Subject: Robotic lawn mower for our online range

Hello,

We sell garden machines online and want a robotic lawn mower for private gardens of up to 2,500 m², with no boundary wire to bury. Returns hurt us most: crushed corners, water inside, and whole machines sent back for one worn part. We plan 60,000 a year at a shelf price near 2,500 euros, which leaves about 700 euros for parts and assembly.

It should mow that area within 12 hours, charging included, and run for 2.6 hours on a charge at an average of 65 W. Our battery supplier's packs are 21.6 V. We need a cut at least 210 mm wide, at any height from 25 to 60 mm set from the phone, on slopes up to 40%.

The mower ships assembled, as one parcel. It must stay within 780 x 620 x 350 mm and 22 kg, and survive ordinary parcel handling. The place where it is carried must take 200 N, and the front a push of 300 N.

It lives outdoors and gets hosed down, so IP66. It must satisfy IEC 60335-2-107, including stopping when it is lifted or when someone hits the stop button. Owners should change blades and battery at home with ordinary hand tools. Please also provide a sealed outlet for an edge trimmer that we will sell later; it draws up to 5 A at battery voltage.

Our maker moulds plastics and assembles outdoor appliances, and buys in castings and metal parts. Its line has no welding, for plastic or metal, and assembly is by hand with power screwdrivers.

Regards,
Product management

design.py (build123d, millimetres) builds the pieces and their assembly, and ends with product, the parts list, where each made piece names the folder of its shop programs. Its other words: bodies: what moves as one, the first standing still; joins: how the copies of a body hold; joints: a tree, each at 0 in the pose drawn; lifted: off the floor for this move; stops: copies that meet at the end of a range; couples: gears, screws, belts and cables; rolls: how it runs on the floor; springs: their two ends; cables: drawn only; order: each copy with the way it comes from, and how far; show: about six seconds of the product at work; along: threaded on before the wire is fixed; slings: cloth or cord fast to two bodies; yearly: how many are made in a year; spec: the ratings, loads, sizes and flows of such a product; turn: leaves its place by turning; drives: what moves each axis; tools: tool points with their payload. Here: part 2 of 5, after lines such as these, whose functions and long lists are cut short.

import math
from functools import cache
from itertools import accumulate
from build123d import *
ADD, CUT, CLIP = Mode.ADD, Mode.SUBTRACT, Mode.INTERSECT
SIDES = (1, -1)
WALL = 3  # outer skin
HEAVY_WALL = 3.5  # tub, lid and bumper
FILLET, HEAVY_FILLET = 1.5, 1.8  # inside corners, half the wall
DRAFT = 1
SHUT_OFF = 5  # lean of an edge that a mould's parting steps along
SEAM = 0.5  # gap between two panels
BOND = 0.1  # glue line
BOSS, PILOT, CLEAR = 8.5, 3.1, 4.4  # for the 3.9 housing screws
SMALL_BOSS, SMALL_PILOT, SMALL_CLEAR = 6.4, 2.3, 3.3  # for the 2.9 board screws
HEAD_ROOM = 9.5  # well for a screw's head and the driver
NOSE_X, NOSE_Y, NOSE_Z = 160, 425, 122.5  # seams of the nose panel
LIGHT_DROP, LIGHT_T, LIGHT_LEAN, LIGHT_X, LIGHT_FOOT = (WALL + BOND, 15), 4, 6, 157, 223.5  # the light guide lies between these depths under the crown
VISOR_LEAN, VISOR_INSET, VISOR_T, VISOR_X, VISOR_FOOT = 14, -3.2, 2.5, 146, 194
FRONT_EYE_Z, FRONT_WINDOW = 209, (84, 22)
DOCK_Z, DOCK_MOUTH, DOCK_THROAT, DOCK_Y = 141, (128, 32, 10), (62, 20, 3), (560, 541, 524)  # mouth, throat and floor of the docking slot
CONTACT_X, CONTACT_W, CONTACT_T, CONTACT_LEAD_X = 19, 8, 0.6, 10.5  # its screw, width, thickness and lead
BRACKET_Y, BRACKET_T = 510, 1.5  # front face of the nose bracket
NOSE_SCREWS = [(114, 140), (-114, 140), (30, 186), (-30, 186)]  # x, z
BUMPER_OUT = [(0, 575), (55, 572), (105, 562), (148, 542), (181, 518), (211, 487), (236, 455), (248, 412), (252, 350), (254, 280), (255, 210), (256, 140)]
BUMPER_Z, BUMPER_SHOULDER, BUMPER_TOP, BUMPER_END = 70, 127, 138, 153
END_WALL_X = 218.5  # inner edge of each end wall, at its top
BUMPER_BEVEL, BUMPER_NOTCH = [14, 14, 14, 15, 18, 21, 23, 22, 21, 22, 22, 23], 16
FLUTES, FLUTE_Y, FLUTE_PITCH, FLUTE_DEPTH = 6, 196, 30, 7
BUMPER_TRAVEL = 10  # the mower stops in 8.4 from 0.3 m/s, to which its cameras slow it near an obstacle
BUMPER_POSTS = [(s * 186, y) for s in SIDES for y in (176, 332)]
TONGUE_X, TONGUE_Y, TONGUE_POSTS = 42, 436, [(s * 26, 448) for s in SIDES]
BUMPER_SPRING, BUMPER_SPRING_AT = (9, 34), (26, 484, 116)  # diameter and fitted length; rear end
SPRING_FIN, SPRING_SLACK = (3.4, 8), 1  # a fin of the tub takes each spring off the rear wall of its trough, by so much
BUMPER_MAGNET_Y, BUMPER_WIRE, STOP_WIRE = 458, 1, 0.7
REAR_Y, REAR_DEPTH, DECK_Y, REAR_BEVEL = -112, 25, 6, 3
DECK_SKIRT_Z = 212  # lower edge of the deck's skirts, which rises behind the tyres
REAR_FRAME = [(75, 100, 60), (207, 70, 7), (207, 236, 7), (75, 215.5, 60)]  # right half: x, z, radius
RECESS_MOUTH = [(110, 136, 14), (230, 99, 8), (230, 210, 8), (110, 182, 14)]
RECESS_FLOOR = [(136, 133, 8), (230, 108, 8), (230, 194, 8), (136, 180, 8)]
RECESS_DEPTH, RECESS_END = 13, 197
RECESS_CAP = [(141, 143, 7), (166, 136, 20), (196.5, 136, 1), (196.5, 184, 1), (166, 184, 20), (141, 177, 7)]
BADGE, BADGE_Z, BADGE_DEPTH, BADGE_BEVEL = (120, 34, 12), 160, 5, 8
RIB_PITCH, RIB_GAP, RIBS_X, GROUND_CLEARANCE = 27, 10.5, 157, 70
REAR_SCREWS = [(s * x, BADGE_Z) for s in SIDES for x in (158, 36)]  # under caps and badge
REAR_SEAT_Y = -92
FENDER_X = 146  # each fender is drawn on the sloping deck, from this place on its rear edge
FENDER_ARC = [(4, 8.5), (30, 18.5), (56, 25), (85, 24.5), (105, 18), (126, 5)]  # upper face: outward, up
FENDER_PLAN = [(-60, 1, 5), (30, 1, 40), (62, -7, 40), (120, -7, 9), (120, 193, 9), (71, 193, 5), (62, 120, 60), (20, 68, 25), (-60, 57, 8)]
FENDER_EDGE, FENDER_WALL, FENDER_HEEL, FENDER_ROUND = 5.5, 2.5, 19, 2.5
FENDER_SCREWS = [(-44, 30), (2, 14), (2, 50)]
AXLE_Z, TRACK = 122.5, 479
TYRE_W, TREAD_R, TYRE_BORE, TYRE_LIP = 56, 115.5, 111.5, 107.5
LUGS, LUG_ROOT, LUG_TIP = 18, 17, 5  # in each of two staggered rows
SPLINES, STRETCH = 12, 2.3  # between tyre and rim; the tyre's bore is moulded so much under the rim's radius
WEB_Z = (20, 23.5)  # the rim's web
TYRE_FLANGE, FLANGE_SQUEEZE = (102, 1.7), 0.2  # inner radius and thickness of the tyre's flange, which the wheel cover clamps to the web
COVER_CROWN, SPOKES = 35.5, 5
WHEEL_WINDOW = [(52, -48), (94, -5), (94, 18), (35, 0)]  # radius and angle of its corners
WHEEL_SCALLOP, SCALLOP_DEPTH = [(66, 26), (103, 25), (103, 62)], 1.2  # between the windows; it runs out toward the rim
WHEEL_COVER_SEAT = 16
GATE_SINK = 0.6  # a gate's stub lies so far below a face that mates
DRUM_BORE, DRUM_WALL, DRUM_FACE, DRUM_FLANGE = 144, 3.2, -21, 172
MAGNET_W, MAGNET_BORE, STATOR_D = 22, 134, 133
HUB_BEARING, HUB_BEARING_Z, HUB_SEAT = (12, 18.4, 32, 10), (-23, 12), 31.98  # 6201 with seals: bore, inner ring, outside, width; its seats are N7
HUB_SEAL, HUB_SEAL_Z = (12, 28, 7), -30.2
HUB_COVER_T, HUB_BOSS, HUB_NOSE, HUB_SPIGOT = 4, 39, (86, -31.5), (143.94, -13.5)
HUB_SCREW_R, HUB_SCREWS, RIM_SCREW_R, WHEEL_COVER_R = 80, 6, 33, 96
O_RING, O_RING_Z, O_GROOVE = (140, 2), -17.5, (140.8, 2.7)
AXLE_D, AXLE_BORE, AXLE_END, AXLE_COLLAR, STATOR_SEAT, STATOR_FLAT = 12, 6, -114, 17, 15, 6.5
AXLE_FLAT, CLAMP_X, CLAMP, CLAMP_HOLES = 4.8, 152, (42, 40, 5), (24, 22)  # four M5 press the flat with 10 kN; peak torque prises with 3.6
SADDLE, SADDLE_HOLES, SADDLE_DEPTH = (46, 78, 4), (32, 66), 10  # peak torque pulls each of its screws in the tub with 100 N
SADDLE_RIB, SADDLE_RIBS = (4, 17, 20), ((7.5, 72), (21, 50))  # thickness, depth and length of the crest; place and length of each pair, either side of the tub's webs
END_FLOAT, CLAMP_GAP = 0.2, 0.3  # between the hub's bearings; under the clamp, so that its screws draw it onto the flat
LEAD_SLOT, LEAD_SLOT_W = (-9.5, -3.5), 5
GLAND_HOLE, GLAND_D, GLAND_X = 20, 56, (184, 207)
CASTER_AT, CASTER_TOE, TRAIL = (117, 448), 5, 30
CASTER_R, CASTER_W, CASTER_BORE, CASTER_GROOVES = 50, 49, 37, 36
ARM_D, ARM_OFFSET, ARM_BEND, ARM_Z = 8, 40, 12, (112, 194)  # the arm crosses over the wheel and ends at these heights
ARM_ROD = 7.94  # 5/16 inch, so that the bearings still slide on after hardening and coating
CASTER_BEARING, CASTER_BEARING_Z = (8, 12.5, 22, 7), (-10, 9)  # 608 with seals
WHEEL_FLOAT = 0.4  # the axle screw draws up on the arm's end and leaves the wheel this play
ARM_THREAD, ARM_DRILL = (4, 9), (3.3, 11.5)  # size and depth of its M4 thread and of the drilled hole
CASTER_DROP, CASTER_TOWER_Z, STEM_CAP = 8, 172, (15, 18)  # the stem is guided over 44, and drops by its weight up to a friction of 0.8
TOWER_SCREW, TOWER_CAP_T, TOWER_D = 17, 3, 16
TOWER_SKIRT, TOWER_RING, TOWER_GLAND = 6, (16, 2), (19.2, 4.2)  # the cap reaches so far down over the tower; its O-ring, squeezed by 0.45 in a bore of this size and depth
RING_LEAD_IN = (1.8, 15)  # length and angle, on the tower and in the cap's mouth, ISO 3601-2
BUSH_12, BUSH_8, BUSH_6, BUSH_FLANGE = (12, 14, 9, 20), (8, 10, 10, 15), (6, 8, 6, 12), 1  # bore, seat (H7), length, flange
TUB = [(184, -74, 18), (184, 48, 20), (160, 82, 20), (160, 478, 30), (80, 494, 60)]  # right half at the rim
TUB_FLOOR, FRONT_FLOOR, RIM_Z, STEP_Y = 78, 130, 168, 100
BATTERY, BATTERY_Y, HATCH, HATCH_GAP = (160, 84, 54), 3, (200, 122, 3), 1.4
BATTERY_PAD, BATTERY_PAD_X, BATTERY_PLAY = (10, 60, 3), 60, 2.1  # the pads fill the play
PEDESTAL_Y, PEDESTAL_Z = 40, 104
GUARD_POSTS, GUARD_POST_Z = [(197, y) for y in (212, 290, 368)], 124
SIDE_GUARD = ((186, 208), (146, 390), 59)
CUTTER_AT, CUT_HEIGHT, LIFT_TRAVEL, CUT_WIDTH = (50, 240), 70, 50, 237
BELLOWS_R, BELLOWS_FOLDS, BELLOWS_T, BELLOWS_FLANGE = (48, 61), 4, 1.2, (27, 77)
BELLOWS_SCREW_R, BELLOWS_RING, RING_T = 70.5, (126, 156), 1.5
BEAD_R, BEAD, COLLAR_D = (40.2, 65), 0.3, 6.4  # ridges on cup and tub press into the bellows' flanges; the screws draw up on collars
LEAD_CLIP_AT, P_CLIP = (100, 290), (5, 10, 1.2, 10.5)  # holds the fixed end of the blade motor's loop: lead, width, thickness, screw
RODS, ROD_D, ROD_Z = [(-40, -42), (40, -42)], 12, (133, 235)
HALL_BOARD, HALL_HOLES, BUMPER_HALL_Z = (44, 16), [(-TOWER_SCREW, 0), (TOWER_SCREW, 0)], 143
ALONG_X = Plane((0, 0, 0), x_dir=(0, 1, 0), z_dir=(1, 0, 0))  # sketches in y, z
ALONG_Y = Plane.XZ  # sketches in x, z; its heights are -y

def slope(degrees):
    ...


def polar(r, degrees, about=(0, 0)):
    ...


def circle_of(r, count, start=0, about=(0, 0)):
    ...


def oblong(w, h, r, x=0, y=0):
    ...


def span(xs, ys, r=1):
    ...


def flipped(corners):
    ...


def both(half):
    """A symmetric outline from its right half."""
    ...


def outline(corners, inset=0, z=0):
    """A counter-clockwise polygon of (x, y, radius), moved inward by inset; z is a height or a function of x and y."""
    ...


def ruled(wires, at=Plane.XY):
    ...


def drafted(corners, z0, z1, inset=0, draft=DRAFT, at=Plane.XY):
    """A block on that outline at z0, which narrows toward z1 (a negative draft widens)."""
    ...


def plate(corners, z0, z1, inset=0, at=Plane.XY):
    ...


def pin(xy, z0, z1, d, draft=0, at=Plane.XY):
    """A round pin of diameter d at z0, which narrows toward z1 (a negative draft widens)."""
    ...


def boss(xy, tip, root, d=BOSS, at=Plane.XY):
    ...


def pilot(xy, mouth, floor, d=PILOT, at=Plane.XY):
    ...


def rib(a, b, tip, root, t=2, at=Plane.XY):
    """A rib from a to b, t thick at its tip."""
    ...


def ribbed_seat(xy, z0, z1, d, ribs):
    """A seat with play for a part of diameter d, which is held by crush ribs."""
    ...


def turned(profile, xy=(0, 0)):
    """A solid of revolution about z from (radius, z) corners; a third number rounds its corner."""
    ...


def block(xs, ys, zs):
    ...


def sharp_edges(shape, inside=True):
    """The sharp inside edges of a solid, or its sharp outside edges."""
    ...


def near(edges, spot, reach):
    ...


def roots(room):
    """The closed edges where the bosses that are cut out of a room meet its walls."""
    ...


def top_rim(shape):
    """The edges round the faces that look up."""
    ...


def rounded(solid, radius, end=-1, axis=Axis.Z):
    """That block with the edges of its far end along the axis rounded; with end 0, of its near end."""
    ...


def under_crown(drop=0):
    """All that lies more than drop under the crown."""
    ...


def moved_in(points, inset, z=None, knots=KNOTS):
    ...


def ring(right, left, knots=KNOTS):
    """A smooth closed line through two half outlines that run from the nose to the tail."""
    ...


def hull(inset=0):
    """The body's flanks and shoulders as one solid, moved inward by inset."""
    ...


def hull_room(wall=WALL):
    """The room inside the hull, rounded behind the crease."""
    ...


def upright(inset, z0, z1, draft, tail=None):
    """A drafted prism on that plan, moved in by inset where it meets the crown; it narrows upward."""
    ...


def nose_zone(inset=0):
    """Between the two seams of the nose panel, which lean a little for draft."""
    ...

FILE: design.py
def dock(grown=0):
    mouth, throat = oblong(*DOCK_MOUTH, 0, DOCK_Z), oblong(*DOCK_THROAT, 0, DOCK_Z)
    rows = [(mouth, -grown - 2, DOCK_Y[0] + 12), (mouth, -grown, DOCK_Y[0] - grown / 2), (throat, -grown, DOCK_Y[1] - grown / 2), (throat, 0.4 - grown, DOCK_Y[2] - grown)]
    return rounded(ruled([outline(plan, inset, -y) for plan, inset, y in rows], ALONG_Y), 1.2 + grown, 0, Axis.Y)


def make_nose_panel():
    contacts = [(s * CONTACT_X, DOCK_Z) for s in SIDES]
    with BuildPart() as room:
        add(hull_room())
        add(dock(2.5), mode=CUT)
        fillet(near(sharp_edges(room.part, inside=False), (0, DOCK_Y[0], DOCK_Z), 0.7 * DOCK_MOUTH[0]), FILLET)
        add([boss(p, -BRACKET_Y, -570, at=ALONG_Y) for p in NOSE_SCREWS], mode=CUT)
        add([boss(p, -BRACKET_Y - 3, -DOCK_Y[2], SMALL_BOSS, ALONG_Y) for p in contacts], mode=CUT)
    with BuildPart() as nose:
        add(nose_zone(SEAM))
        add(drafted(span((-200, 200), (NOSE_Z, 300), 0), -575, -400, 0.3, 0.15, ALONG_Y), mode=CLIP)
        add(hull(), mode=CLIP)
        add(room.part, mode=CUT)
        add(upright(9, 191, 335, -6), mode=CUT)
        add(under_crown(LIGHT_DROP[0] + 1), mode=CLIP)
        add(dock(), mode=CUT)
        add([pilot(p, -BRACKET_Y, -BRACKET_Y - depth, at=ALONG_Y) for p, depth in zip(NOSE_SCREWS, (26, 26, 19, 19))], mode=CUT)
        add([pilot(p, -DOCK_Y[2] - 1, -BRACKET_Y - 2, SMALL_PILOT, ALONG_Y) for p in contacts], mode=CUT)
        add([pin((s * CONTACT_LEAD_X, DOCK_Z), -DOCK_Y[2] - 1, -DOCK_Y[2] + 4, 3.2, at=ALONG_Y) for s in SIDES], mode=CUT)  # ways for the charging leads
    return nose.part


def brow(inset, thick, lean, drops, half_width):
    """A band under the front edge of the top cover, between two depths under the crown."""
    with BuildPart() as band:
        add(upright(inset, 180, 262, lean))
        add(upright(inset + thick, 179, 263, lean), mode=CUT)
        add(drafted(span((-half_width, half_width), (170, 270), 0), -440, -560, 0, DRAFT, ALONG_Y), mode=CLIP)
        add(under_crown(drops[0]), mode=CLIP)
        add(under_crown(drops[1]), mode=CUT)
    return band.part


def front_opening(inset=0):
    return drafted(oblong(*FRONT_WINDOW, 2, 0, FRONT_EYE_Z), -512, -540, inset + 0.2, -DRAFT, ALONG_Y)


def make_visor():
    with BuildPart() as visor:
        add(brow(VISOR_INSET, VISOR_T, -VISOR_LEAN, (LIGHT_DROP[1] + BOND, 55), VISOR_X))
        add(hull(-BOND), mode=CUT)
        add(block((-80, 80), (500, 540), (185, VISOR_FOOT)), mode=CUT)
        add(front_opening(), mode=CUT)
        add(drafted(oblong(10, 2.4, 0, 0, FRONT_EYE_Z - FRONT_WINDOW[1] / 2), -519, -527, 0, 5, ALONG_Y) & brow(VISOR_INSET + 0.8, VISOR_T, -VISOR_LEAN, (LIGHT_DROP[1], 55), VISOR_X), mode=CUT)  # room for the window's gate
    return visor.part


def make_front_window():
    with BuildPart() as window:
        add(brow(VISOR_INSET + 0.5, VISOR_T - 0.7, -VISOR_LEAN, (LIGHT_DROP[1], 55), VISOR_X))
        add(front_opening(BOND), mode=CLIP)
    return window.part


def make_light_guide():
    with BuildPart() as guide:
        add(brow(0, LIGHT_T, LIGHT_LEAN, LIGHT_DROP, LIGHT_X))
        add(hull(-BOND), mode=CUT)
        add(block((-110, 110), (480, 540), (215, LIGHT_FOOT)), mode=CUT)
    return guide.part


BUMPER_KNOTS = [0, *accumulate(round(math.dist(a, b)) for a, b in zip(BUMPER_OUT, BUMPER_OUT[1:]))]


def bumper_ring(inset, z, bevel=0):
    half = moved_in([Vector(*p) for p in BUMPER_OUT], [inset + bevel * b for b in BUMPER_BEVEL], z, BUMPER_KNOTS)
    return ring(*[[Vector(p.X, BUMPER_OUT[-1][1] if p is half[-1] else p.Y, p.Z) for p in half]] * 2, BUMPER_KNOTS)


def bumper_roof(drop):
    """All that lies under the bumper's bevel and flat top."""
    rise = BUMPER_TOP - BUMPER_SHOULDER
    return ruled([bumper_ring(1.2, 50, -0.5), bumper_ring(1.2, BUMPER_SHOULDER - rise / 2 - drop, -0.5), bumper_ring(1.2, BUMPER_TOP - drop, 1)])


def bumper_body(wall):
    """The outside of the bumper, or with wall the room under it."""
    flank = lambda y: BUMPER_OUT[-1][0] - (y - BUMPER_OUT[-1][1]) / 55
    flute = lambda y: [(flank(y) - FLUTE_DEPTH, y + 5, 1.5), (flank(y) - FLUTE_DEPTH, y - 5, 1.5), (flank(y) + 1.5, y - 12.5, 0), (flank(y) + 1.5, y + 12.5, 0)]
    with BuildPart() as notch:
        add(drafted(span((-NOSE_X, NOSE_X), (425, 600), 0), 100, 145, 4.5 - wall, -11))
        add(bumper_roof(BUMPER_NOTCH + wall), mode=CUT)
    with BuildPart() as body:
        add(ruled([bumper_ring(wall, BUMPER_Z - wall / 4), bumper_ring(wall + 1.6, BUMPER_TOP + 4)]))
        add(drafted(span((-300, 300), (BUMPER_END, 620), 0), 65, 150, wall), mode=CLIP)
        add(bumper_roof(wall), mode=CLIP)
        add(notch.part, mode=CUT)
        add([drafted(flute(FLUTE_Y + k * FLUTE_PITCH), 60, 146, -wall * 0.75, -DRAFT) for k in range(FLUTES)], mode=CUT)
    return body.part


def make_bumper():
    x, y, z = BUMPER_SPRING_AT
    low = BUMPER_TOP - BUMPER_NOTCH
    troughs = [span((s * x - 5, s * x + 5), (y - SPRING_SLACK, y + BUMPER_SPRING[1]), 1) for s in SIDES]  # each holds its spring squeezed, before the bumper is fitted
    fins = [span((s * x - SPRING_FIN[0] / 2, s * x + SPRING_FIN[0] / 2), (y - SPRING_FIN[1], y + BUMPER_TRAVEL), 0.3) for s in SIDES]
    with BuildPart() as gussets:  # they lead a knock on the skirt into the tongue
        add([rib((k * (TONGUE_X - 3.5), TONGUE_Y + (4 if k else 34)), (k * (TONGUE_X - 3.5), 590), BUMPER_Z, low) for k in (-1, 0, 1)])
        add(plate([(TONGUE_Y, low - 1, 0), (600, BUMPER_Z + 2, 0), (600, low - 1, 0)], -60, 60, at=ALONG_X), mode=CLIP)
    with BuildPart() as opening:
        add(ruled([bumper_ring(15.6, 60, 1), bumper_ring(14, 146, 1)]))
        add(gussets.part, mode=CUT)
        add([drafted(span((s * END_WALL_X, s * 260), (140, BUMPER_POSTS[0][1]), 0), BUMPER_TOP + 1, 59, 0, -SHUT_OFF) for s in SIDES], mode=CUT)
        add(drafted(span((-TONGUE_X, TONGUE_X), (TONGUE_Y, 600), 8), 100, 150), mode=CUT)
        add([drafted(span((px - 12, px + 80) if px > 0 else (px - 80, px + 12), (py - 13, py + 13 + BUMPER_TRAVEL), 5), 110, 150) for px, py in BUMPER_POSTS], mode=CUT)
    with BuildPart() as hollow:
        add(bumper_body(HEAVY_WALL))
        add(gussets.part, mode=CUT)
    with BuildPart() as bumper:
        add(bumper_body(0))
        add(hollow.part, mode=CUT)
        add(opening.part, mode=CUT)
        add([drafted(t, low - 1, z - 7.2, -2.6) for t in troughs])
        add([drafted(t, z - 4.6, low + 1, 0, -0.5) for t in troughs], mode=CUT)
        add([drafted(f, z - 8, low + 1, -0.6, -3.5) for f in fins], mode=CUT)
        add(boss((0, BUMPER_MAGNET_Y), FRONT_FLOOR - 1, low - 1, 14))
        add(ribbed_seat((0, BUMPER_MAGNET_Y), FRONT_FLOOR - 1, FRONT_FLOOR - 6, 10, 4), mode=CUT)  # the tub's floor covers it
        add(pilot((0, BUMPER_MAGNET_Y), FRONT_FLOOR - 6, low - 1, 8), mode=CUT)
        add([drafted(oblong(BOSS + play, BOSS + BUMPER_TRAVEL, 4.2, px, py + BUMPER_TRAVEL / 2), top - 5, top + 2, 0, -0.5)
             for posts, top, play in ((BUMPER_POSTS, BUMPER_TOP, 2.4), (TONGUE_POSTS, low, 0.8)) for px, py in posts], mode=CUT)
    return bumper.part


DECK_SLOPE = math.degrees(math.atan2(REAR_FRAME[2][1] - REAR_FRAME[3][1], REAR_FRAME[2][0] - REAR_FRAME[3][0]))


def deck(side):
    """The sloping deck of the rear panel, where a fender stands."""
    lean = math.radians(DECK_SLOPE)
    origin = (side * FENDER_X, REAR_Y + REAR_BEVEL, REAR_FRAME[3][1] + (FENDER_X - REAR_FRAME[3][0]) * slope(DECK_SLOPE))
    return Plane(origin, x_dir=(math.cos(lean), 0, side * math.sin(lean)), z_dir=(-side * math.sin(lean), -slope(DRAFT), math.cos(lean)))


def deck_holes():
    """Upright holes for the fender screws, which a slide forms."""
    spots = [deck(s).from_local_coords((s * u, v, -WALL / 2)) for s in SIDES for u, v in FENDER_SCREWS]
    return [pin((p.X, p.Y), p.Z - 4, 300, SMALL_CLEAR + 0.4) for p in spots]


def sided(corners, side):
    return corners if side > 0 else flipped(corners)


@cache
def rear_blank():
    face, frame = -REAR_Y, both(REAR_FRAME)
    length = face - REAR_BEVEL + DECK_Y
    badge = oblong(*BADGE, 0, BADGE_Z)
    recess = lambda s, t, floor: ruled([outline(sided(RECESS_MOUTH, s), -t - 0.3, face + 0.3), outline(sided(RECESS_FLOOR, s), -t, face - RECESS_DEPTH - floor)], ALONG_Y)
    dish = lambda t, floor: ruled([outline(badge, -BADGE_BEVEL - 0.5 - t, face + 0.3), outline(badge, -0.8 - t, face - BADGE_DEPTH - floor)], ALONG_Y)
    gaps = [(k + 0.5) * RIB_PITCH for k in range(-6, 6)]
    wave = lambda back: [(-RIBS_X, back), *((x + dx * (RIB_GAP / 2 + (back > 0) * 2.4 - deep * 1.2), back + deep * 5) for x in gaps for dx, deep in ((-1, 0), (-1, 1), (1, 1), (1, 0))), (RIBS_X, back)]
    ribs = Face(Wire.make_polygon([(x, y + REAR_Y + 16, GROUND_CLEARANCE) for x, y in wave(0) + wave(2.8)[::-1]]))
    with BuildPart() as apron:
        add(Solid.extrude(ribs, (0, -14.5, 38)))
        add(drafted(frame, face, 60, 1.5, -DRAFT, ALONG_Y), mode=CUT)
    with BuildPart() as room:
        add(drafted(frame, face - WALL, -DECK_Y - 5, WALL, -DRAFT, ALONG_Y))
        add([recess(s, 3, 4) for s in SIDES], mode=CUT)
        add(dish(3.6, 4), mode=CUT)
        fillet(sharp_edges(room.part, inside=False).group_by(Axis.Y)[0], FILLET)
        add([boss(p, -REAR_SEAT_Y - WALL, face, HEAD_ROOM + 4, ALONG_Y) for p in REAR_SCREWS], mode=CUT)
        fillet(roots(room.part), FILLET)
    with BuildPart() as panel:
        add(ruled([outline(frame, REAR_BEVEL, face), outline(frame, 0, face - REAR_BEVEL), outline(frame, -length * slope(DRAFT), -DECK_Y)], ALONG_Y))
        add(room.part, mode=CUT)
        add([drafted(span(xs, (40, DECK_SKIRT_Z), 0), face - REAR_DEPTH, -DECK_Y - 10, 0, -lean, ALONG_Y) for xs, lean in (((-230, 230), DRAFT), ((-230, -190), SHUT_OFF), ((190, 230), SHUT_OFF))], mode=CUT)
        add(apron.part)
        add(Solid.extrude(Face(Wire.make_polygon([(x, y + REAR_Y + 16, GROUND_CLEARANCE) for x, y in [*wave(2.8), (RIBS_X + 4, 40), (-RIBS_X - 4, 40)]])), (0, -14.5, 38)), mode=CUT)
        add([rounded(recess(s, 0, 0), FILLET, axis=Axis.Y) for s in SIDES], mode=CUT)
        add([drafted(sided([(RECESS_END, 108, 1), (230, 98, 1), (230, 211, 1), (RECESS_END, 203.5, 1)], s), face + 1, face - 30, RECESS_DEPTH * slope(SHUT_OFF), -SHUT_OFF, ALONG_Y) for s in SIDES], mode=CUT)
        add(dish(0, 0), mode=CUT)
        add(plate(badge, face, face - BADGE_DEPTH - 1.5, -0.5, ALONG_Y), mode=CUT)
        add([plate(sided([(x + 9 * (x > 190), z, r) for x, z, r in RECESS_CAP], s), face - RECESS_DEPTH + 0.2, face - RECESS_DEPTH - 1.6, -0.3, ALONG_Y) for s in SIDES], mode=CUT)
        add([boss(p, -REAR_SEAT_Y, face - 2, HEAD_ROOM - 0.5, ALONG_Y) for p in REAR_SCREWS], mode=CUT)
        add([pin(p, -REAR_SEAT_Y + 1, -REAR_SEAT_Y - 4, CLEAR, at=ALONG_Y) for p in REAR_SCREWS], mode=CUT)
    return panel.part


def make_rear_panel():
    with BuildPart() as panel:
        add(rear_blank())
        add(deck_holes(), mode=CUT)
    return panel.part


def make_badge():
    with BuildPart() as badge:
        with BuildSketch():
            RectangleRounded(*BADGE)
        extrude(amount=2.4)
        chamfer(badge.edges().group_by(Axis.Z)[-1], 0.6)
    return badge.part


def make_recess_cap():
    """Symmetric about its long axis, so that one piece serves both sides."""
    with BuildPart() as cap:
        add(plate([(x, z - BADGE_Z, r) for x, z, r in RECESS_CAP], 0, 1.5))
    return cap.part

def fender_section(drop, floor):
    """The fender's section moved down by drop, drawn through its whole length; floor closes it underneath."""
    arc = [Vector(u, w - drop) for u, w in FENDER_ARC]
    corners = [arc[-1], *(Vector(*p) for p in floor), Vector(-70, arc[0].Y), arc[0]]
    edge = Wire([Edge.make_spline(arc), *(Edge.make_line(a, b) for a, b in zip(corners, corners[1:]))])
    return Solid.extrude(Face(ALONG_Y.offset(15) * edge), (0, 230, 0))


def make_right_fender():
    floor = [(FENDER_ARC[-1][0], -20), (-70, -20)]
    with BuildPart() as free:  # the space over the tyre
        add(fender_section(FENDER_EDGE, [(FENDER_ARC[-1][0], -25), (-70, -25)]))
        add(drafted(span((FENDER_HEEL, 140), (-25, 230), 0), -22, 40, -1, 3), mode=CLIP)
    with BuildPart() as gusset:
        add([rib((8, v), (60, v), -1, 30, 1.3) for v in (22, 40, 62)])
        add(Solid.extrude(Face(Wire.make_polygon([(FENDER_HEEL, 0, 0), (62, 0, 24), (62, 0, 32), (0, 0, 32), (0, 0, 0)])), (0, 80, 0)), mode=CLIP)
    with BuildPart() as room:
        add(fender_section(FENDER_WALL, floor))
        add(drafted(FENDER_PLAN, -1, 40, FENDER_WALL), mode=CLIP)
        fillet(top_rim(room.part), FILLET)
        add(free.part)
        add([boss(p, 0, 20, SMALL_BOSS) for p in FENDER_SCREWS], mode=CUT)
        add(gusset.part, mode=CUT)
    with BuildPart() as fender:
        add(drafted(FENDER_PLAN, 0, 40))
        add(fender_section(0, floor), mode=CLIP)
        fillet(top_rim(fender.part), FENDER_ROUND)
        add(room.part, mode=CUT)
        add([pilot(p, 0, 7.1, SMALL_PILOT) for p in FENDER_SCREWS], mode=CUT)
    return fender.part


def make_left_fender():
    with BuildPart() as fender:
        add(make_right_fender())
        mirror(about=Plane.YZ, mode=Mode.REPLACE)
    return fender.part


def make_side_guard():
    """The rail that keeps feet from the disc on its near side."""
    xs, ys, low = SIDE_GUARD
    with BuildPart() as guard:
        add(drafted(span(xs, ys, 5), low, GUARD_POST_Z))
        add(rounded(drafted(span(xs, ys, 6), low, GUARD_POST_Z - WALL, 2.5), FILLET), mode=CUT)
        add([pin(p, GUARD_POST_Z - 4, GUARD_POST_Z + 1, CLEAR) for p in GUARD_POSTS], mode=CUT)
    return guard.part


# ---------------------------------------------------------------- drive wheels
HALF_TYRE = TYRE_W / 2
RIM_SCREW_SPOTS = circle_of(RIM_SCREW_R, SPOKES, 18)
WHEEL_COVER_SPOTS = circle_of(WHEEL_COVER_R, SPOKES, 42)
HUB_SCREW_SPOTS = circle_of(HUB_SCREW_R, HUB_SCREWS)
RIM_TAPER = (WEB_Z[1] + HALF_TYRE) * slope(0.6)


def splines(root=TYRE_BORE - 1.5, grown=0):
    return [drafted([(*polar(r, a + s * (1 + grown / 2)), 0) for r, s in ((root, -1), (TYRE_BORE + 1.6 + grown, -1), (TYRE_BORE + 1.6 + grown, 1), (root, 1))], -HALF_TYRE, 16 + grown, 0, 0.6)
            for a in range(15, 360, 360 // SPLINES)]


def tyre_lug(side):
    """One lug of the outer (1) or inner (-1) row, pointing along x."""
    tip, foot = AXLE_Z, TREAD_R - 1.2

    def section(z, top, half):
        root = LUG_ROOT / 2 - z / 40
        flanks = [[(foot, s * root, side * z), (foot + 0.35 * (top - foot), s * (half + 0.35 * (root - half)), side * z), (top, s * half, side * z)] for s in SIDES]
        return Wire([Edge.make_three_point_arc(*flanks[0]), Edge.make_line(flanks[0][2], flanks[1][2]), Edge.make_three_point_arc(*flanks[1][::-1]), Edge.make_line(flanks[1][0], flanks[0][0])])

    return ruled([section(0, tip, LUG_TIP / 2), section(HALF_TYRE - 8, tip - 0.2, LUG_TIP / 2 - 0.25), section(HALF_TYRE - 0.4, TREAD_R + 1, LUG_TIP / 2 - 0.1)])


def make_tyre():
    pitch = 360 / LUGS
    with BuildPart() as tyre:
        add(turned([(TYRE_BORE, -HALF_TYRE), (TREAD_R - 0.3, -HALF_TYRE), (TREAD_R, 0), (TREAD_R - 0.3, HALF_TYRE), (TYRE_LIP, HALF_TYRE), (TYRE_LIP - 0.1, WEB_Z[1] + TYRE_FLANGE[1]),
                    (TYRE_FLANGE[0], WEB_Z[1] + TYRE_FLANGE[1]), (TYRE_FLANGE[0] - 0.1, WEB_Z[1]), (TYRE_BORE - RIM_TAPER - STRETCH, WEB_Z[1]), (TYRE_BORE - STRETCH, 5 - HALF_TYRE)]))
        add([tyre_lug(side).rotate(Axis.Z, (k + (side > 0) / 2) * pitch) for side in SIDES for k in range(LUGS)])
        add(splines(TYRE_BORE - 5, 0.1), mode=CUT)
    return tyre.part


RIM_SPRUE = polar(27, 54)  # on the web, between two screws


def make_rim():
    inner = TYRE_BORE - 3
    with BuildPart() as rim:
        add(turned([(HUB_BOSS / 2 + 0.2, WEB_Z[0]), (inner - RIM_TAPER, WEB_Z[0]), (inner, -HALF_TYRE), (TYRE_BORE, -HALF_TYRE), (TYRE_BORE - RIM_TAPER, WEB_Z[1]), (HUB_BOSS / 2 + 0.15, WEB_Z[1])]))
        add([boss(p, WHEEL_COVER_SEAT - WALL, WEB_Z[0] + 1, BOSS + 6) for p in WHEEL_COVER_SPOTS])
        fillet(sharp_edges(rim.part), FILLET)
        add(splines())
        add([rib(polar(90, a), polar(inner + 0.6, a), -12, WEB_Z[0] + 1, 1.3) for a in range(24, 384, 36)])
        add([boss(p, WHEEL_COVER_SEAT, WEB_Z[1] + 1, BOSS + 0.6) for p in WHEEL_COVER_SPOTS], mode=CUT)
        add([pin(p, 10, 20, CLEAR) for p in WHEEL_COVER_SPOTS], mode=CUT)
        add([pin(p, WEB_Z[0] - 1, WEB_Z[1] + 1, 5.5, -0.6) for p in RIM_SCREW_SPOTS], mode=CUT)
    return rim.part


def dome_height(r):
    sag = COVER_CROWN - HALF_TYRE + 0.5
    ball = (TYRE_LIP ** 2 + sag ** 2) / (2 * sag)
    return COVER_CROWN - ball + math.sqrt(ball ** 2 - r ** 2)


def wheel_dome(drop, radius, foot):
    height = lambda r: dome_height(r) - drop
    with BuildPart() as dome:
        with BuildSketch(Plane.XZ):
            with BuildLine():
                ThreePointArc((0, height(0)), (radius / 2, height(radius / 2)), (radius, height(radius)))
                Polyline((radius, height(radius)), (radius + 0.1, foot), (0, foot), (0, height(0)))
            make_face()
        revolve(axis=Axis.Z)
    return dome.part


def make_wheel_cover():
    turns = [k * 360 / SPOKES for k in range(SPOKES)]
    window = lambda turn: [(*polar(r, a + turn), 4) for r, a in WHEEL_WINDOW]
    inner, outer = WHEEL_SCALLOP[0][0], WHEEL_SCALLOP[1][0] - 6
    with BuildPart() as scallops:
        add([drafted([(*polar(r, a + t), 5 if r == inner else 1) for r, a in WHEEL_SCALLOP], 27, 37, 1, -30) for t in turns])
        add(turned([(0, 26), (TYRE_LIP, 26), (TYRE_LIP, dome_height(outer) - 0.4), (outer, dome_height(outer)), (inner - 6, dome_height(inner - 6) - 1.5 * SCALLOP_DEPTH), (0, COVER_CROWN)]), mode=CUT)
    with BuildPart() as cover:
        add(wheel_dome(0, TYRE_LIP - 0.5, WEB_Z[1] + TYRE_FLANGE[1] - FLANGE_SQUEEZE))
        add(wheel_dome(2.8, TYRE_FLANGE[0], WEB_Z[1]), mode=CUT)
        add(drafted(span((TYRE_LIP - 0.4 - GATE_SINK, 120), (-20, 20), 0), WEB_Z[1], COVER_CROWN, 0, -2), mode=CUT)  # flat for the gate
        add([boss(p, WHEEL_COVER_SEAT, 27.2, BOSS - 0.4) for p in WHEEL_COVER_SPOTS])
        add([pilot(p, WHEEL_COVER_SEAT, WHEEL_COVER_SEAT + 10.6) for p in WHEEL_COVER_SPOTS], mode=CUT)
        add([drafted(window(t), 25, 37, 2.5, -18) for t in turns], mode=CUT)
        add(scallops.part, mode=CUT)
    return cover.part


STOCK = 0.5  # left on the die castings where they are turned


def hub_drum(stock):
    r, seat, top = DRUM_BORE / 2, HUB_SEAT / 2, HUB_BEARING_Z[1] + HUB_BEARING[3]
    face, lean = DRUM_FACE - stock, stock * 1.6
    bore = [(r - 2, WEB_Z[0] - 4), (r - 1.9, MAGNET_W / 2 - stock), (r - stock - lean, MAGNET_W / 2 - stock), *([(r - stock, face)] if stock else [(r, face + 1), (r + 0.4, face)])]
    pocket = [(0, top + 1), (seat - 3.2, top + 1), (seat - 3, top - stock), (seat - stock - lean / 1.6, top - stock), *([(seat - stock, HUB_BEARING_Z[1])] if stock else [(seat, HUB_BEARING_Z[1] + 0.5), (seat + 0.5, HUB_BEARING_Z[1])])]
    with BuildPart() as drum:
        add(turned([*pocket, (HUB_BOSS / 2, HUB_BEARING_Z[1]), (HUB_BOSS / 2 + 0.3, WEB_Z[0] - 4), (HUB_BOSS / 2 + 1.3, WEB_Z[0] - 3), (r - 3, WEB_Z[0] - 3), *bore,
                    (DRUM_FLANGE / 2, face), (DRUM_FLANGE / 2 - 0.2, DRUM_FACE + 3.5), (r + DRUM_WALL + 1.4, DRUM_FACE + 3.5), (r + DRUM_WALL + 0.4, DRUM_FACE + 4.5), (r + DRUM_WALL - 0.4, WEB_Z[0] - 2),
                    (r + 1, WEB_Z[0]), (HUB_BOSS / 2, WEB_Z[0]), (HUB_BOSS / 2 - 0.2, top + 2.5), (HUB_BOSS / 2 - 1.2, top + 3.5), (0, top + 3.5)]))
        add([drafted([(r + 2, -6, 0), (HUB_SCREW_R + 5.2, -5.2, 4.5), (HUB_SCREW_R + 5.2, 5.2, 4.5), (r + 2, 6, 0)], DRUM_FACE + 1, DRUM_FACE + 11, 0, 2).rotate(Axis.Z, k * 360 / HUB_SCREWS) for k in range(HUB_SCREWS)])
        add([pin(p, WEB_Z[0] - 1, 4.5, 11, 3) for p in RIM_SCREW_SPOTS])
    return drum.part


def drum_casting():
    with BuildPart() as casting:
        add(hub_drum(STOCK))
        add([pin(p, WEB_Z[0], 10, 3.7, 3) for p in RIM_SCREW_SPOTS], mode=CUT)
        add([pin(p, DRUM_FACE - STOCK, DRUM_FACE + 7, 3, 2.5) for p in HUB_SCREW_SPOTS], mode=CUT)
    return casting.part


RIM_THREAD, RIM_DRILL = 10, 12  # depths of the M5 holes


def make_hub_drum():
    with BuildPart() as drum:
        add(hub_drum(0))
        add([turned([(0, WEB_Z[0]), (2.5, WEB_Z[0]), (2.5, WEB_Z[0] - RIM_THREAD), (2.1, WEB_Z[0] - RIM_THREAD), (2.1, WEB_Z[0] - RIM_DRILL), (0, WEB_Z[0] - RIM_DRILL - 1.26)], p) for p in RIM_SCREW_SPOTS], mode=CUT)
        add([pin(p, DRUM_FACE, DRUM_FACE + 11, 4) for p in HUB_SCREW_SPOTS], mode=CUT)
    return drum.part


def hub_cover(stock):
    r, top, seat, seal = HUB_SPIGOT[0] / 2, HUB_SPIGOT[1], HUB_SEAT / 2, HUB_SEAL[1] / 2
    nose_r, nose = HUB_NOSE[0] / 2, HUB_NOSE[1]
    back, mouth, lean = DRUM_FACE - HUB_COVER_T, HUB_BEARING_Z[0] + HUB_BEARING[3], stock
    groove = [(r, O_RING_Z - O_GROOVE[1] / 2), (O_GROOVE[0] / 2, O_RING_Z - O_GROOVE[1] / 2), (O_GROOVE[0] / 2, O_RING_Z + O_GROOVE[1] / 2), (r, O_RING_Z + O_GROOVE[1] / 2), (r, top - 1.1), (r - 0.6, top)]
    with BuildPart() as cover:
        add(turned([(7, nose), (nose_r - 1, nose), (nose_r, nose + 1), (nose_r + 0.3, back - 1), (nose_r + 1.3, back), (DRUM_FLANGE / 2 - 0.2, back), (DRUM_FLANGE / 2, DRUM_FACE + stock),
                    (r + stock + lean, DRUM_FACE + stock), *([(r + stock, top)] if stock else groove), (r - 4, top), (r - 4.5, back + 4), (r - 5.5, back + 3),
                    (nose_r - 1.5, back + 3), (nose_r - 2.7, back + 1.8), (nose_r - 3, nose + 4), (nose_r - 4, nose + 3), (HUB_BOSS / 2 + 1.6, nose + 3), (HUB_BOSS / 2 + 0.6, nose + 4), (HUB_BOSS / 2, mouth),
                    *([(seat - stock, mouth)] if stock else [(seat + 0.5, mouth), (seat, mouth - 0.5)]), (seat - stock - lean, HUB_BEARING_Z[0] + stock),
                    (seal - stock, HUB_BEARING_Z[0] + stock), (seal - stock - lean, HUB_SEAL_Z + stock), (7, HUB_SEAL_Z + stock)]))
        add([pin(p, back, DRUM_FACE + stock, 4.7, 2) for p in HUB_SCREW_SPOTS], mode=CUT)
    return cover.part


def make_hub_cover():
    return hub_cover(0)


CLAMP_Z = (CLAMP_X - CLAMP[0] / 2 - TRACK / 2 - 0.1, CLAMP_X + CLAMP[0] / 2 - TRACK / 2 + 0.1)  # the flat on the axle
AXLE_STEPS = (HUB_BEARING_Z[0] + HUB_BEARING[3], 0, HUB_BEARING_Z[1] - END_FLOAT, HUB_BEARING_Z[1] + HUB_BEARING[3])


def make_axle():
    r, (collar, seat, journal, end) = AXLE_D / 2, AXLE_STEPS
    with BuildPart() as axle:
        add(turned([(AXLE_BORE / 2, AXLE_END), (r - 1, AXLE_END), (r, AXLE_END + 2), (r, collar), (AXLE_COLLAR / 2, collar), (AXLE_COLLAR / 2, seat), (STATOR_SEAT / 2, seat),
                    (STATOR_SEAT / 2, journal - 0.5), (STATOR_SEAT / 2 - 0.5, journal), (r, journal), (r, end - 0.5), (r - 0.5, end), (AXLE_BORE / 2, end)]))
        add(block((-9, 9), (AXLE_FLAT, 9), CLAMP_Z), mode=CUT)
        add(block((-9, 9), (STATOR_FLAT, 9), (seat, journal + 1)), mode=CUT)
        with BuildSketch(Plane.XZ):  # the sheathed lead's way into the bore; its edges are tumbled
            with Locations((0, sum(LEAD_SLOT) / 2)):
                SlotCenterToCenter(LEAD_SLOT[1] - LEAD_SLOT[0], LEAD_SLOT_W, rotation=90)
        extrude(amount=-10, mode=CUT)
    return axle.part


CLAMP_SPOTS, SADDLE_SPOTS = ([(sx * x / 2, sy * y / 2) for sx in SIDES for sy in SIDES] for x, y in (CLAMP_HOLES, SADDLE_HOLES))
CLAMP_CLEAR, SADDLE_TOP = 6, AXLE_FLAT - CLAMP_GAP


def saddle_casting():
    """Cradles the axle and spreads its torque over the tub; its ribs carry the clamp's pull across the cradle. The origin lies on the axle's axis."""
    (length, width, t), (thick, deep, crest), r = SADDLE, SADDLE_RIB, AXLE_D / 2 + 0.05
    with BuildPart() as saddle:
        add(drafted(oblong(length, width, 6), -t, 0, 0, 2))
        add(ruled([outline(oblong(length, 2 * r + 7, 0), 0, -t), outline(oblong(length - 0.6, 11, 0), 0, -SADDLE_DEPTH)]))
        add([pin(p, -t, tip, 10.8, 2) for p in CLAMP_SPOTS for tip in (SADDLE_TOP, -SADDLE_DEPTH)])
        add([ruled([outline(oblong(thick, long, 1.2, s * x), 0, -t), outline(oblong(thick, crest, 1.2, s * x), (deep - t) * slope(2.5), -deep)]) for x, long in SADDLE_RIBS for s in SIDES])
        with BuildSketch(ALONG_X):
            with BuildLine():
                ThreePointArc((-r, 0.05), (0, 0.05 - r), (r, 0.05))
                Polyline((r, 0.05), (r + 0.4, r), (-r - 0.4, r), (-r, 0.05))
            make_face()
        extrude(amount=length, both=True, mode=CUT)
        add([*(pin(p, SADDLE_TOP, -SADDLE_DEPTH, 3.8, 1.5) for p in CLAMP_SPOTS), *(pin(p, 0, -t, CLEAR + 0.4, 3) for p in SADDLE_SPOTS)], mode=CUT)
    return saddle.part


def make_axle_saddle():
    with BuildPart() as saddle:
        add(saddle_casting())
        add([pin(p, SADDLE_TOP, -SADDLE_DEPTH, 5) for p in CLAMP_SPOTS], mode=CUT)
    return saddle.part


def make_axle_clamp():
    with BuildPart() as clamp:
        with BuildSketch():
            RectangleRounded(CLAMP[0], CLAMP[1], 3)
            with Locations(*CLAMP_SPOTS):
                Circle(CLAMP_CLEAR / 2, mode=CUT)
        extrude(amount=CLAMP[2])
    return clamp.part


def make_axle_gland():
    """Seals the axle in the tub's wall and shields the motor's seal; z = 0 on the wall."""
    length, r = GLAND_X[1] - GLAND_X[0], GLAND_D / 2
    with BuildPart() as gland:
        add(turned([(AXLE_D / 2 - 0.45, -5), (GLAND_HOLE / 2 - 0.6, -5), (GLAND_HOLE / 2 + 0.1, -4), (GLAND_HOLE / 2 + 0.2, 0), (r - 1, 0), (r - 0.4, length - 8), (r, length - 8), (r + 0.1, length - 1), (r - 1, length),
                    (r - 3, length), (r - 3.6, 3), (AXLE_D / 2 + 3.3, 3), (AXLE_D / 2 + 3, 10), (AXLE_D / 2 + 0.3, 10), (AXLE_D / 2 - 0.35, 8.5)]))
    return gland.part


# ---------------------------------------------------------------- casters
ARM_END = CASTER_BEARING_Z[0] - WHEEL_FLOAT
ARM_PATH = [(0, 0, ARM_Z[1]), (0, 0, ARM_Z[0]), (ARM_OFFSET, 0, ARM_Z[0]), (ARM_OFFSET, -TRAIL, CASTER_R), (ARM_END, -TRAIL, CASTER_R)]
ARM_PIN_X = CASTER_BEARING_Z[1] + CASTER_BEARING[3] + 1


def make_caster_arm():
    with BuildPart() as arm:
        with BuildLine():
            FilletPolyline(*ARM_PATH, radius=ARM_BEND)
        with BuildSketch(Plane.XY.offset(ARM_Z[1])):
            Circle(ARM_ROD / 2)
        sweep()
        add([arm_pin(20), pin((0, STEM_PIN_Z), -ARM_D, ARM_D, 2, at=ALONG_X)], mode=CUT)
        add([pin((-TRAIL, CASTER_R), ARM_END, ARM_END + depth, d, at=ALONG_X) for d, depth in (ARM_DRILL, ARM_THREAD)], mode=CUT)
    return arm.part


ARM_PIN_WAY = (Vector(ARM_PATH[2]) - Vector(ARM_PATH[3])).normalized()


def arm_pin(length):
    return Solid.make_cylinder(1, length, Plane(Vector(ARM_PIN_X, -TRAIL, CASTER_R) - ARM_PIN_WAY * length / 2, z_dir=ARM_PIN_WAY))


def make_caster_tyre():
    half = CASTER_W / 2
    with BuildPart() as tyre:
        with BuildSketch(Plane.XZ):
            with BuildLine():
                for s in SIDES:
                    Spline((CASTER_R, 0), (CASTER_R - 2, s * 13), (CASTER_R - 6, s * 21), (CASTER_BORE + 1, s * half), tangents=((-0.02, s), (-1, s * 0.25)))
                Polyline((CASTER_BORE + 1, half), (CASTER_BORE - 0.3, half), (CASTER_BORE - 0.3, -half), (CASTER_BORE + 1, -half))
            make_face()
        revolve(axis=Axis.Z)
        add([ruled([Wire.make_polygon([(r, 0.6, z), (r, -0.6, z), (r + 3, -1, z), (r + 3, 1, z)]) for r, z in ((CASTER_R - 2.7, -14), (CASTER_R - 1, -6), (CASTER_R - 1, 6), (CASTER_R - 2.7, 14))]).rotate(Axis.Z, (k + 0.5) * 360 / CASTER_GROOVES)
             for k in range(CASTER_GROOVES)], mode=CUT)
    return tyre.part


CASTER_CAP_R, CASTER_RIB = CASTER_BORE - 2.9, 11


def make_caster_rim():
    half, seat, width = CASTER_W / 2, CASTER_BEARING[2] / 2, CASTER_BEARING[3]
    low, high = CASTER_BEARING_Z[0], CASTER_BEARING_Z[1] + width
    with BuildPart() as rim:
        add(turned([(seat - 1.4, low), (seat + 2.6, low), (seat + 2.8, -1.5, FILLET), (CASTER_CAP_R - 0.3, -1.5, FILLET), (CASTER_CAP_R, -half), (CASTER_BORE - 0.3, -half), (CASTER_BORE, 0), (CASTER_BORE - 0.3, half), (CASTER_CAP_R, half),
                    (CASTER_CAP_R - 0.3, 1.5, FILLET), (seat + 2.8, 1.5, FILLET), (seat + 2.6, high), (seat - 1.1, high)]))
        add([rib(polar(seat + 2, a), polar(CASTER_CAP_R + 0.5, a), s * CASTER_RIB, 0, 1.6) for a in range(30, 390, 60) for s in SIDES])
        add([ribbed_seat((0, 0), z, z + width, CASTER_BEARING[2], 6) for z in CASTER_BEARING_Z], mode=CUT)
        add([drafted(span((CASTER_BORE - 0.3, 50), (-12, 12), 0), 0, s * half, 0, -0.6) for s in SIDES], mode=CUT)  # flat for the gate
    return rim.part


def make_caster_cap():
    """Closes one side of the caster wheel and stands on its ribs; the axle screw passes its hole. Its face lies on z = 0."""
    r, foot, hole = CASTER_CAP_R - BOND, CASTER_RIB - CASTER_W / 2, 9.5
    with BuildPart() as cap:
        add(turned([(hole, -0.8), (16, -0.8), (17, 0), (20, 0), (21, -0.8), (27, -0.8), (28, 0), (r, 0), (r - 0.2, foot), (r - 2, foot), (r - 2.2, -2.4, 1.2), (hole, -2.4)]))
        add(drafted(span((r - 0.4, 50), (-12, 12), 0), 0, foot, 0, -DRAFT), mode=CUT)  # flat for the gate
    return cap.part


STEM_CAP_Z = CASTER_TOWER_Z + BUSH_FLANGE + CASTER_DROP
TOWER_CAP_Z = STEM_CAP_Z + STEM_CAP[1]
STEM_PIN_Z = STEM_CAP_Z + 5
TOWER_RIB_Z = CASTER_TOWER_Z - TOWER_SKIRT - 0.3
TOWER_GLAND_Z = TOWER_GLAND[1] - TOWER_SKIRT  # the shoulder that the O-ring lies against, in the cap
TOWER_LUG_Z = CASTER_TOWER_Z + TOWER_GLAND_Z - 1.3 * TOWER_RING[1]  # lugs on the tower reach into the cap and shut the O-ring in


def stem_cap_blank():
    (d, h), roof = STEM_CAP, ARM_Z[1] + 3 - STEM_CAP_Z
    with BuildPart() as cap:
        add(turned([(ARM_D / 2 + 0.5, 0), (d / 2, 0), (d / 2 - 0.2, h - 0.6), (d / 2 - 0.8, h), (0, h), (0, roof), (ARM_D / 2 + 0.05, roof), (ARM_D / 2 + 0.2, 0.5)]))
    return cap.part


def make_stem_cap():
    """Pinned on the caster's stem; it shuts the magnet in and takes the thrust."""
    with BuildPart() as cap:
        add(stem_cap_blank())
        add(pin((0, STEM_PIN_Z - STEM_CAP_Z), -STEM_CAP[0], STEM_CAP[0], 2, at=ALONG_X), mode=CUT)
    return cap.part


def caster_tower(xy, root):
    """Its tip leads into the cap's O-ring."""
    (long, angle), r = RING_LEAD_IN, TOWER_D / 2
    return turned([(0, root), (r + (CASTER_TOWER_Z - root) * slope(0.7), root), (r + long * slope(0.7), CASTER_TOWER_Z - long, 1), (r - long * slope(angle), CASTER_TOWER_Z), (0, CASTER_TOWER_Z)], xy)


def make_tower_cap():
    """Seals the caster's tower and takes its load; z = 0 on the tower's screw bosses."""
    top, r, (long, angle) = TOWER_CAP_Z + TOWER_CAP_T - CASTER_TOWER_Z, TOWER_GLAND[0] / 2, RING_LEAD_IN
    with BuildPart() as cap:
        add(drafted(oblong(2 * TOWER_SCREW + 10, 25, 8), top, top - TOWER_CAP_T, 0, -DRAFT))
        add([pin((0, 0), top - 1, -TOWER_SKIRT, TOWER_D + 8, 0.6), rib(*HALL_HOLES, 1, top - 1, 2.4)])
        add([pin(p, top - 1, 0, 7.4, 0.6) for p in HALL_HOLES])
        add(pin((0, 0), top - TOWER_CAP_T, -TOWER_SKIRT, STEM_CAP[0] + 1.2, -0.6), mode=CUT)
        add(turned([(0, TOWER_GLAND_Z), (r, TOWER_GLAND_Z), (r + 0.02, long - TOWER_SKIRT, 1), (r + 0.02 + long * slope(angle), -TOWER_SKIRT), (0, -TOWER_SKIRT)]), mode=CUT)
        add([pin(p, top + 1, -1, SMALL_CLEAR + 0.6, 0.5) for p in HALL_HOLES], mode=CUT)
    return cap.part


# ---------------------------------------------------------------- chassis
def at_cutter(p):
    return CUTTER_AT[0] + p[0], CUTTER_AT[1] + p[1]


def around(middle, spots):
    return [(middle[0] + x, middle[1] + y) for x, y in spots]


CASTERS = [(s * CASTER_AT[0], CASTER_AT[1]) for s in SIDES]
CLAMP_TOP, SADDLE_Z = AXLE_Z + AXLE_FLAT, AXLE_Z - SADDLE[2]
CLAMPS = [(s * CLAMP_X, 0) for s in SIDES]
BELLOWS_SPOTS = circle_of(BELLOWS_SCREW_R, 8, 22.5)
CLIP_SCREW = (LEAD_CLIP_AT[0], LEAD_CLIP_AT[1] + P_CLIP[3])
BUMPER_HALL_AT = (0, BUMPER_MAGNET_Y - BUMPER_TRAVEL - 2)  # the magnet nears it all the way: 3.6 mT at rest, 10 mT pushed in
BATTERY_BAY = oblong(BATTERY[0] + 3, BATTERY[1] + 3, 5, 0, BATTERY_Y)
HATCH_Z = TUB_FLOOR - HATCH_GAP
BAY_TOP = HATCH_Z + BATTERY[2] + BATTERY_PLAY
TUB_LEAN = 1.2
WASHER_Z, TONGUE_WASHER_Z = (BUMPER_TOP - drop - HEAVY_WALL - 0.3 for drop in (0, BUMPER_NOTCH))


def bellows_seat(r, z, spots, xy=(0, 0)):
    """A sealing ridge and the screws' collars under a face at z."""
    return [turned([(r - 0.8, z), (r - 0.4, z - BEAD), (r + 0.4, z - BEAD), (r + 0.8, z)], xy), *(pin(p, z, z - BELLOWS_T, COLLAR_D, DRAFT) for p in spots)]


def rod_slot(xy, z0, z1, spare=0):
    return plate(oblong(ROD_D + 0.2 + spare, ROD_D + 0.2, ROD_D / 2, *xy), z0, z1)


def spring_fin(x):
    """A bumper spring bears on it; its ramp finds the spring's end as the bumper comes up."""
    (t, long), (_, y, z) = SPRING_FIN, BUMPER_SPRING_AT
    plan = lambda front: span((x - t / 2, x + t / 2), (y - long, front), 0.6)
    return ruled([outline(plan(y - 2 * SPRING_SLACK), 0.1, z - 9), outline(plan(y), 0.04, z - 5), outline(plan(y), 0.04 - (FRONT_FLOOR + 6 - z) * slope(0.5), FRONT_FLOOR + 1)])


def tub_hollows(t):
    """The raised front floor, the battery bay and the axle pedestals, as seen from below; with t, from inside."""
    hollows = [drafted(span((-220, 220), (STEP_Y, 540), 0), 60, FRONT_FLOOR + t, -t, 3), drafted(BATTERY_BAY, 70, BAY_TOP + t, -t - 0.3),
               *(drafted(span((s * 128, s * 220), (-PEDESTAL_Y, PEDESTAL_Y), 5), 70, PEDESTAL_Z - HEAVY_WALL + t, -t, 2) for s in SIDES)]
    return [rounded(hollow, HEAVY_FILLET + t) for hollow in hollows]


def tub_side_cores():
    """Holes that the slides form: for the axles, and for the rear panel's screws."""
    return [*(pin((0, AXLE_Z), s * 176, s * 300, GLAND_HOLE - 0.2, -0.5, ALONG_X) for s in SIDES), *(pin(p, -TUB[0][1] + 0.3, 220, PILOT - 0.2, -0.5, ALONG_Y) for p in REAR_SCREWS)]
